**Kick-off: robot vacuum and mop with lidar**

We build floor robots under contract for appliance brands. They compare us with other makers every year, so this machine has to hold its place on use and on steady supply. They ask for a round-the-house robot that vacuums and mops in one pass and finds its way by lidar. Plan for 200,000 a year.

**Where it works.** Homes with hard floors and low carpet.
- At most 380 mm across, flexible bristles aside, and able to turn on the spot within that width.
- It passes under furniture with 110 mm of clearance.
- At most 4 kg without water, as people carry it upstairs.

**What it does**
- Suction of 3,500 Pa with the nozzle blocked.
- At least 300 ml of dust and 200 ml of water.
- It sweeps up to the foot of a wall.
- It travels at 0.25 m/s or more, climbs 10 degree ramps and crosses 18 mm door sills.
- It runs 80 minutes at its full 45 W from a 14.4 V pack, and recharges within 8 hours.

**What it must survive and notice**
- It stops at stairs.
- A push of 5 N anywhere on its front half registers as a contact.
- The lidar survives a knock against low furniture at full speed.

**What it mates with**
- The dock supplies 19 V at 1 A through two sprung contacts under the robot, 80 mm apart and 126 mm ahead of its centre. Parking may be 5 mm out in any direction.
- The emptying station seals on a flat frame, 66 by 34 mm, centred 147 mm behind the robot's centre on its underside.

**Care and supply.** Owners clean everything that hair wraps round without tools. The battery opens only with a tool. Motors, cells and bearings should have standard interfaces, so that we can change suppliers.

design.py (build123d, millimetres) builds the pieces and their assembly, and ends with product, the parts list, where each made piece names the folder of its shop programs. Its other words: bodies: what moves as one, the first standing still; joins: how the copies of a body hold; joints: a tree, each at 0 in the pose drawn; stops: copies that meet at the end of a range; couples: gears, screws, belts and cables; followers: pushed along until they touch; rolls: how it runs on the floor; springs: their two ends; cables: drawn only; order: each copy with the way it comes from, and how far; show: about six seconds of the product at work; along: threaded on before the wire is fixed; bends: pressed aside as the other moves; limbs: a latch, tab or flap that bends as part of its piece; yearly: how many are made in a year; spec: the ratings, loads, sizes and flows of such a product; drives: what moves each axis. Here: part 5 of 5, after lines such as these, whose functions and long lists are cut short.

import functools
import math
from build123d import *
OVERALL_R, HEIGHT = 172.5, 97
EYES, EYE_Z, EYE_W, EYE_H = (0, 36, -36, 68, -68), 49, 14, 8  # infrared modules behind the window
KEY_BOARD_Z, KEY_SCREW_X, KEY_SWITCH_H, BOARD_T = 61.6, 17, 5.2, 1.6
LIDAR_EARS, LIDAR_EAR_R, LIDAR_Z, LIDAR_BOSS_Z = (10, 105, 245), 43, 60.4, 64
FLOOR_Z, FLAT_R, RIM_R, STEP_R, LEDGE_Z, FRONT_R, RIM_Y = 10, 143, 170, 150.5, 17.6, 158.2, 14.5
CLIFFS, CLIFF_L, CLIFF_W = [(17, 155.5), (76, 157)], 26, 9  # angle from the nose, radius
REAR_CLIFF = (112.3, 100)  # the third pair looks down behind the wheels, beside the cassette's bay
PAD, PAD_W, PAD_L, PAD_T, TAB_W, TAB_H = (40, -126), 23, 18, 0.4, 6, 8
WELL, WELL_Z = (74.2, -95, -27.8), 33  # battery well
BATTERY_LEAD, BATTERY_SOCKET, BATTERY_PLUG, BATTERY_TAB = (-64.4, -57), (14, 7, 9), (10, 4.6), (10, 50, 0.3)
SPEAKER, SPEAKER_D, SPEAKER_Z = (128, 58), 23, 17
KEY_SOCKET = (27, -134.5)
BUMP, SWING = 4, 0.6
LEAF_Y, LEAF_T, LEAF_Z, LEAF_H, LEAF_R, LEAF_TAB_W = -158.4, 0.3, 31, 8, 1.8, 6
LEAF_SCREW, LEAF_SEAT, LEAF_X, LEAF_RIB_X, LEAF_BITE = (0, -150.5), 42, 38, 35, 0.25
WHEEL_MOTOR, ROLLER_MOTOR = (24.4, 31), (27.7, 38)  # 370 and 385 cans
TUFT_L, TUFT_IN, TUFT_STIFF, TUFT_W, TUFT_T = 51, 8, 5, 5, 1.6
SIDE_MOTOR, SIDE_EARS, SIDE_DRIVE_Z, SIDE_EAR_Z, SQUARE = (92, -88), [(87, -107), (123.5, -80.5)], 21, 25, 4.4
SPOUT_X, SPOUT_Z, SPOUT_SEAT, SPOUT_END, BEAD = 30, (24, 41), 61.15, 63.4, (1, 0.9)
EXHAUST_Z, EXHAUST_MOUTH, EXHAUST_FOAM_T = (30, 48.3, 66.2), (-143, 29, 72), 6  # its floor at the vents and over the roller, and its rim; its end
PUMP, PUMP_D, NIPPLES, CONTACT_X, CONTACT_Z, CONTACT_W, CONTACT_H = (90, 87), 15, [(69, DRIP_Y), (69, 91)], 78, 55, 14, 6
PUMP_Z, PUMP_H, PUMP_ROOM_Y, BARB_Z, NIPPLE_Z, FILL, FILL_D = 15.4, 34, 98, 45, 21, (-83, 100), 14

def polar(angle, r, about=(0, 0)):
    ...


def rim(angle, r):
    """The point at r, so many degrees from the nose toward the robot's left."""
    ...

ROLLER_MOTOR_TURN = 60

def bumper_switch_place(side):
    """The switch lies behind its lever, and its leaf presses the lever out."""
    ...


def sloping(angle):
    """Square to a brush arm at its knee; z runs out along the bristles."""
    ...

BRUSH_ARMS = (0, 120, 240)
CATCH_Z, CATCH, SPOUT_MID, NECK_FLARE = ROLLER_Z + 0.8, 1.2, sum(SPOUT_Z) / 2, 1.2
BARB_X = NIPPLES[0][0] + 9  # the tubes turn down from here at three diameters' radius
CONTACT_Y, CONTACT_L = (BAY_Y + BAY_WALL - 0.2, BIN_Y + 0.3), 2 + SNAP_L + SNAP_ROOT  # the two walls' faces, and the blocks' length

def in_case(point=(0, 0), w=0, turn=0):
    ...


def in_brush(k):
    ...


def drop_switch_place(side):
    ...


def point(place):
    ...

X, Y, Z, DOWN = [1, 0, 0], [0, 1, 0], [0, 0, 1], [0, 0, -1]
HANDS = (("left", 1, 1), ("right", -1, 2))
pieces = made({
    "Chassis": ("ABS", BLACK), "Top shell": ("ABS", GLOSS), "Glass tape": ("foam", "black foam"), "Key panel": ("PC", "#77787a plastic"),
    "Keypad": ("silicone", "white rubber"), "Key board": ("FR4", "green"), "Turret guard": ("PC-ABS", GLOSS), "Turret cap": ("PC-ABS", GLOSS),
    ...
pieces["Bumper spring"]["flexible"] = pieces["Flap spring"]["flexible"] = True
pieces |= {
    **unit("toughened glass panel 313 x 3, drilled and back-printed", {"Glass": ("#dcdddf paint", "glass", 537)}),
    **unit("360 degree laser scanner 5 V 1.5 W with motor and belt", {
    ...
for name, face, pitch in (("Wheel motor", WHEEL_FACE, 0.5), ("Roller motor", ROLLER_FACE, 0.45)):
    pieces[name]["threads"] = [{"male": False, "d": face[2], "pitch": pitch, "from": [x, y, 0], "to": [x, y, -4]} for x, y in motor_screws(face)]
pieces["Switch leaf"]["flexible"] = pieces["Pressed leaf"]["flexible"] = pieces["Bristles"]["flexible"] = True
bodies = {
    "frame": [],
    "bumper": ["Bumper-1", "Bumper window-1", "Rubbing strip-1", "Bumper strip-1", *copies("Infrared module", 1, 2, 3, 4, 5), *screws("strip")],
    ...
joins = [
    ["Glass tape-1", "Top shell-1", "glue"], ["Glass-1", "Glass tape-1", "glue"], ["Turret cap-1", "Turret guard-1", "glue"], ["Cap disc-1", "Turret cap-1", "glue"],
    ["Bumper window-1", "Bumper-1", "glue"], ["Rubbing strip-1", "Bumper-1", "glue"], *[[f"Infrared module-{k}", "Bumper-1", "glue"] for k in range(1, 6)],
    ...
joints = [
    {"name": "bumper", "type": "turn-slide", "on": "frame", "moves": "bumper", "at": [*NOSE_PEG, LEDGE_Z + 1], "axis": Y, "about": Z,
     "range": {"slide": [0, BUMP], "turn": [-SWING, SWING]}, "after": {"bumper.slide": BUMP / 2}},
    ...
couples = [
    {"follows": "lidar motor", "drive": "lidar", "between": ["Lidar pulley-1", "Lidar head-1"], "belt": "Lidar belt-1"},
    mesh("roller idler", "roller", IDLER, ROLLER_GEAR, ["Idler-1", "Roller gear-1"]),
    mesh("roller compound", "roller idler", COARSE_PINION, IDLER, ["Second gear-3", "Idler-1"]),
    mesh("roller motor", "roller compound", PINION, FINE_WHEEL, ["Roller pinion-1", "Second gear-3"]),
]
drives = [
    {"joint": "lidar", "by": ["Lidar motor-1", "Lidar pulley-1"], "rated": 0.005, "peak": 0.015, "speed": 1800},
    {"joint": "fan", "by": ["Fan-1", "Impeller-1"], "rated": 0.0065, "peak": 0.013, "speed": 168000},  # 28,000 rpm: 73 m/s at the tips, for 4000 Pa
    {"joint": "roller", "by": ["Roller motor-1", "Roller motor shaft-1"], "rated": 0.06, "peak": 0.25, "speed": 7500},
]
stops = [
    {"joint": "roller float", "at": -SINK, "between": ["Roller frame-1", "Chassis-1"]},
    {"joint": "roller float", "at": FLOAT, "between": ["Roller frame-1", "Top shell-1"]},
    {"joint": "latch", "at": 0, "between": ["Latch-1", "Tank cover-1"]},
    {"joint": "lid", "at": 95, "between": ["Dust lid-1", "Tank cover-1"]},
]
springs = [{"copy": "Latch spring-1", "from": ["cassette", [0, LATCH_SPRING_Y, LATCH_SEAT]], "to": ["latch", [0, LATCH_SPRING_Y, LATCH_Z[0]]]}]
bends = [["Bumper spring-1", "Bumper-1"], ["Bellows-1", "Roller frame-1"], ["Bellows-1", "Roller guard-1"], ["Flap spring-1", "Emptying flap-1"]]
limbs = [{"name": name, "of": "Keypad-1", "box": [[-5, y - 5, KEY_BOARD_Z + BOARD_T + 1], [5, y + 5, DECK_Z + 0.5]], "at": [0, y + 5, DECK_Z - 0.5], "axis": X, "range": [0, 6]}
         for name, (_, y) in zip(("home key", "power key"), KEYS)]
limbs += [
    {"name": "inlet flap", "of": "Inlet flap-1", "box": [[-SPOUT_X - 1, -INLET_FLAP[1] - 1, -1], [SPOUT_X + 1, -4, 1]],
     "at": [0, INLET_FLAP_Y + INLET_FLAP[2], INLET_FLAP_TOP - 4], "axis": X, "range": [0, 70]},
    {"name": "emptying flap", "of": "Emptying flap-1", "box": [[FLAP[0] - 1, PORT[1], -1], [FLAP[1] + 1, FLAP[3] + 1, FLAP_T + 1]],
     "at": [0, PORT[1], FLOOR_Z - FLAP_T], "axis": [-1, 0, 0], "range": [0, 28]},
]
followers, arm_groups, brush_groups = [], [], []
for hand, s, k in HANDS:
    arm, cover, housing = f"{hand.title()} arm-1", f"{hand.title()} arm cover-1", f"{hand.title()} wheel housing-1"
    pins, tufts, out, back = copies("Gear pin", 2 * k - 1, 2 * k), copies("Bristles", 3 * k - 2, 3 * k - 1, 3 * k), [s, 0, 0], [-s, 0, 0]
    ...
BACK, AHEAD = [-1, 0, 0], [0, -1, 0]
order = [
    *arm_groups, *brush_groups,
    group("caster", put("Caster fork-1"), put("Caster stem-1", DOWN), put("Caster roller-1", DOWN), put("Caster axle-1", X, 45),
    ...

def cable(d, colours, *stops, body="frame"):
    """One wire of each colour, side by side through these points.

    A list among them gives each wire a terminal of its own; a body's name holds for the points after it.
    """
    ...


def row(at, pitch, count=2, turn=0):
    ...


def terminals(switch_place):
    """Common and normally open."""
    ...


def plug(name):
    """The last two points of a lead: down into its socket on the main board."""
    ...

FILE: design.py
# Rails. Pack: 14.4 V (16.8 full), 3 A at work and 8.4 A for a moment if all drives stall, through a 7 A fuse and the main switch, a MOSFET that
#   the power key or the dock turns on and the controller holds; off, nothing draws on the pack. A third lead goes to its thermistor.
#   Dock: 19 V on the two pads, fused. A charger IC holds 0.9 A and 16.8 V by itself, and a diode feeds the converter, so a flat robot starts on its dock.
#   5 V from a step-down converter: lidar (through a load switch), its motor, pump, sound. 3.3 V from the 5 V: controller, Linux module, gyroscope, sensors.
# Wheel motors: a DRV8871 bridge each, limited to 1.4 A; their Hall encoders go to timer inputs; their leads share one 6-way plug each.
# Roller motor (2.5 A peak, 3 A plug) and side brush motors (0.4 A): a low-side MOSFET, a freewheel diode, a shunt that the controller reads,
#   and a resettable fuse each. Lidar motor and pump: a MOSFET and a diode each. All have 2-core leads but the pump, whose third core is for the cassette's third contact.
# Fan: 14.4 V 1.8 A, with speed and tacho lines. Lidar: 5 V and a serial line to the Linux module, which maps and plans. Speaker: class D amplifier.
# Six cliff and five infrared modules: analogue inputs. Two bumper and two drop switches, two keys and the cassette's third contact: digital inputs.
# The accelerometer reports a knock on the turret.
# The leads of lidar, keys and bumper lie in loops: they are plugged in while the top shell is held 100 mm up, with the bumper lying ahead of the nose.
# There is no brake and no stop button: the bridges short the wheel motors, and the main switch cuts all drives.
cables = [
    *cable(2, "red white black", row((*BATTERY_LEAD, WELL_Z + BATTERY_SOCKET[2]), 3.4, 3), (*BATTERY_LEAD, 48), (-62, -58, 55), (-52, -63, 61), *plug("battery")),
    *cable(1.4, "red black blue", (-35.5, -10, 39), (-26, -15, 38.5), (-14, -32, 38.5), (-14, -50, 43), (-23, -59, 55), (-27, -62.5, 59), *plug("fan")),
    *cable(1, "red black white", (4, -28, LIDAR_Z - 6), (4, -27, 50.5), (4, -21, 48.5), (4, -5, 50), (4, 16, 50), (-2, 22, 50), (-8, 16, 50), (-8, -10, 50), (-8, -44, 50), (-9, -57, 56), (-12, -62, 59), *plug("lidar")),
    *cable(1.1, "red black", (30, -50, LIDAR_Z - 12.5), (29, -48, 43.5), (25, -38, 44), (24, -20, 51), (24, 0, 52), (24, 14, 52), (18, 20, 52), (12, 14, 52), (12, -10, 52), (13, -45, 52), (15, -57, 57),
           (17.5, -62.5, 59), *plug("lidar motor")),
    *cable(1.5, "red black", "roller frame", [point(in_case(at, -ROLLER_MOTOR[1] - 3)) for at in (polar(ROLLER_MOTOR_TURN + a, ROLLER_MOTOR[0] / 2 - 3) for a in (0, 180))], (29, -8, 41), "frame", (20, -22, 40), (8, -40, 40), (2, -55, 48), (-1, -60, 57), (-2, -63, 59), *plug("roller")),
    *cable(1.1, "red black yellow", (CONTACT_X, CONTACT_Y[0] - CONTACT_L, CONTACT_Z), (CONTACT_X + 3, 52, 58), (92, 40, 64), (93, 0, 65), (90, -42, 65), (62, -57, 65), (46, -64, 61), *plug("pump")),
    *cable(1.1, "red black", row((*SPEAKER, SPEAKER_Z + 6.5), 6), (127, 57, 40), (116, 51, 60), (100, 42, 65), (96, 20, 65.5), (95, -40, 65.5), (62, -61, 65.5), (36, -65, 62), *plug("speaker")),
    *cable(0.9, "red white black", (*KEY_SOCKET, KEY_BOARD_Z + BOARD_T + 0.5), (30, -133.5, 66.5), (38, -129, 66.5), (43, -118, 66), (43, -100, 66), (43, -83, 66), (42, -79, 62.2), (41, -83, 58.5),
           (39, -100, 58.5), (37, -122, 58.5), (30, -131, 59), (21, -135.5, 59.3), *plug("keys")),
    *cable(1, "red blue black", "bumper", (*rim(0, 164.4), EYE_Z), (0, -160, 53), "frame", (-1, -152, 59), (-10, -145, 59), (-26, -138, 59), (-37, -124, 59), (-38, -105, 59), (-38, -88, 59), (-32, -82, 59),
           (-26, -88, 59), (-26, -105, 59), (-25, -121, 59), (-16, -131, 59), (-5, -136, 59.3), *plug("infrared")),
    *cable(1.1, "red black", row((CONTACT_X - 2, CONTACT_Y[1] + CONTACT_L, CONTACT_Z), 4), (76.5, 86.5, 51), (77.5, PUMP[1], 43), (79, 86, 35), (*polar(200, PUMP_D / 2, PUMP), 30), body="cassette"),
    *cable(1.1, "yellow", *[(*polar(a, 4, (CONTACT_X, CONTACT_Y[1] + CONTACT_L)), CONTACT_Z) for a in (0, 45, 90, 135, 180)], body="cassette"),  # links the third pad to 5 V
    *[{"d": 3, "finish": "white rubber", "through": [["cassette", [BARB_X, y, BARB_Z], BACK], ["cassette", [x, y, BARB_Z - (BARB_X - x)], DOWN], ["cassette", [x, y, NIPPLE_Z], DOWN]]} for x, y in NIPPLES],
]


def in_bumper(*run):
    """Points along the inside of the bumper's wall, from their angles and heights."""
    return [(*rim(angle, 164.3), z) for angle, z in run]


ROUND_RIB = (LEAF_RIB_X, LEAF_Y + 2, 60)  # the lead passes behind the rib that the spring bears on
EYE_LEADS = [[*in_bumper((1.5, EYE_Z + 3), (4, 58), (8.5, 60)), ROUND_RIB, *in_bumper((17, 59.5), (24, 59), (31, 58), (34.5, EYE_Z + 3))],
             in_bumper((37.5, EYE_Z + 3), (42, 57), (52, 58), (62, 57), (66.5, EYE_Z + 3))]
for hand, s, k in HANDS:
    side = lambda *points: [(s * x, y, z) for x, y, z in points]
    front_cliff, side_cliff = [rim(*cliff) for cliff in CLIFFS]
    cables += [
        *cable(1.3, "red black orange", f"{hand} arm", *side((83.6, -55.6, 43), (80, -55, 45)), "frame", *side((75, -54, 53), (71, -60, 60)), *plug(f"{hand} wheel")),
        *cable(1, "white black", terminals(drop_switch_place(s)), *side((109, -65.5, 68), (98, -66, 66.5), (84, -67, 65), (60, -67, 62)), *plug(f"{hand} drop")),
        *cable(1.1, "red black", *side((85, -86, SIDE_DRIVE_Z + 31), (84, -85, 57), (77, -81, 60)), *plug(f"{hand} brush")),
        *cable(0.9, "red yellow black", *side((*side_cliff, LEDGE_Z + 10.7), (151, -39, 42), (149, -45, 60), (141, -63, 64.5), (126, -77, 64), (92, -91, 63), (76, -90, 60)), *plug(f"{hand} side cliff")),
        *cable(1, "white black", terminals(bumper_switch_place(s)), *side((73, -115, 34), (77, -112, 48), (75, -106, 59)), *plug(f"{hand} bumper")),
        *cable(0.9, "red yellow black", *side((*front_cliff, LEDGE_Z + 10.7), (45, -148, 42), (44, -147, 55), (43, -142, 60)), *plug(f"{hand} front cliff")),
        # Round the rear post, outside the exhaust's mouth and over the wheel housing
        *cable(0.9, "red yellow black", *side((*REAR_CLIFF, LEDGE_Z + 10.7), (118, 97, 42), (134, 88, 50), (146, 75, 53), (152.5, 55, 55), (150, 36, 60), (143.5, 20, 65), (140, 0, 65.5), (140, -42, 65.5),
                                              (135, -60, 66), (120, -73.5, 66.3), (98, -86, 67), (82, -97, 67), (66, -105.5, 65.5), (54, -109, 62.5), (48, -114.5, 59.5)), *plug(f"{hand} rear cliff")),
        *cable(1.6, "red" if s > 0 else "black", *side((PAD[0], PAD[1] - 9.4, FLOOR_Z - PAD_T + TAB_H), (38, -137, 28), (31, -145.5, 38), (29, -146, 54), (29, -142, 60)), *plug(f"{hand} pad")),
        *[wire for run in EYE_LEADS for wire in cable(1, "blue black", *side(*run), body="bumper")],
    ]

for hand, s, k in HANDS:
    for root in (in_brush(k - 1) * sloping(angle).location for angle in BRUSH_ARMS):
        way = [round(v, 3) for v in root.z_axis.direction]
        cables += [{"d": TUFT_T, "finish": pieces["Bristles"]["finish"], "through": [[f"{hand} brush", point(root * Pos(u * (TUFT_W - TUFT_T) / 2, 0, w)), way] for w in (TUFT_STIFF, TUFT_L)]}
                   for u in (-1, 0, 1)]

product = {
    "name": "Lidar robot vacuum and mop",
    "yearly": 200000,
    "pieces": pieces, "bodies": bodies, "joins": joins, "joints": joints, "stops": stops, "couples": couples, "followers": followers,
    "drives": drives, "springs": springs, "bends": bends, "limbs": limbs, "cables": cables, "order": order,
    "rolls": {"along": AHEAD, "wheels": [["left wheel", "Tyre-1"], ["right wheel", "Tyre-2"], ["caster roller", "Caster roller-1"]]},
    "show": [
        {"move": {"lidar": 720, "fan": 720, "left brush": 360, "right brush": 360, "roller": 720}, "seconds": 1.2, "steady": True},
        {"move": {"roll": 300, "lidar": 2160, "fan": 2160, "left brush": 1080, "right brush": 1080, "roller": 2160}, "seconds": 2.4, "steady": True},
        {"move": {"bumper.slide": BUMP, "lidar": 2340, "left brush": 1170, "right brush": 1170}, "seconds": 0.3, "steady": True},
        {"move": {"roll": 100, "bumper.slide": 0, "lidar": 3240, "fan": 3240, "left brush": 1620, "right brush": 1620, "roller": 3240}, "seconds": 1.5, "steady": True},
    ],
    "spec": {"size": [2 * OVERALL_R, 2 * OVERALL_R, HEIGHT], "grams": 3600, "volts": 14.4, "watts": 45,
             "flows": [{"of": "air", "in": [0, SPOUT_END - 3, SPOUT_MID], "out": [EXHAUST_MOUTH[0] + 10, 50, 50], "open": {"inlet flap": 70}}]},
}
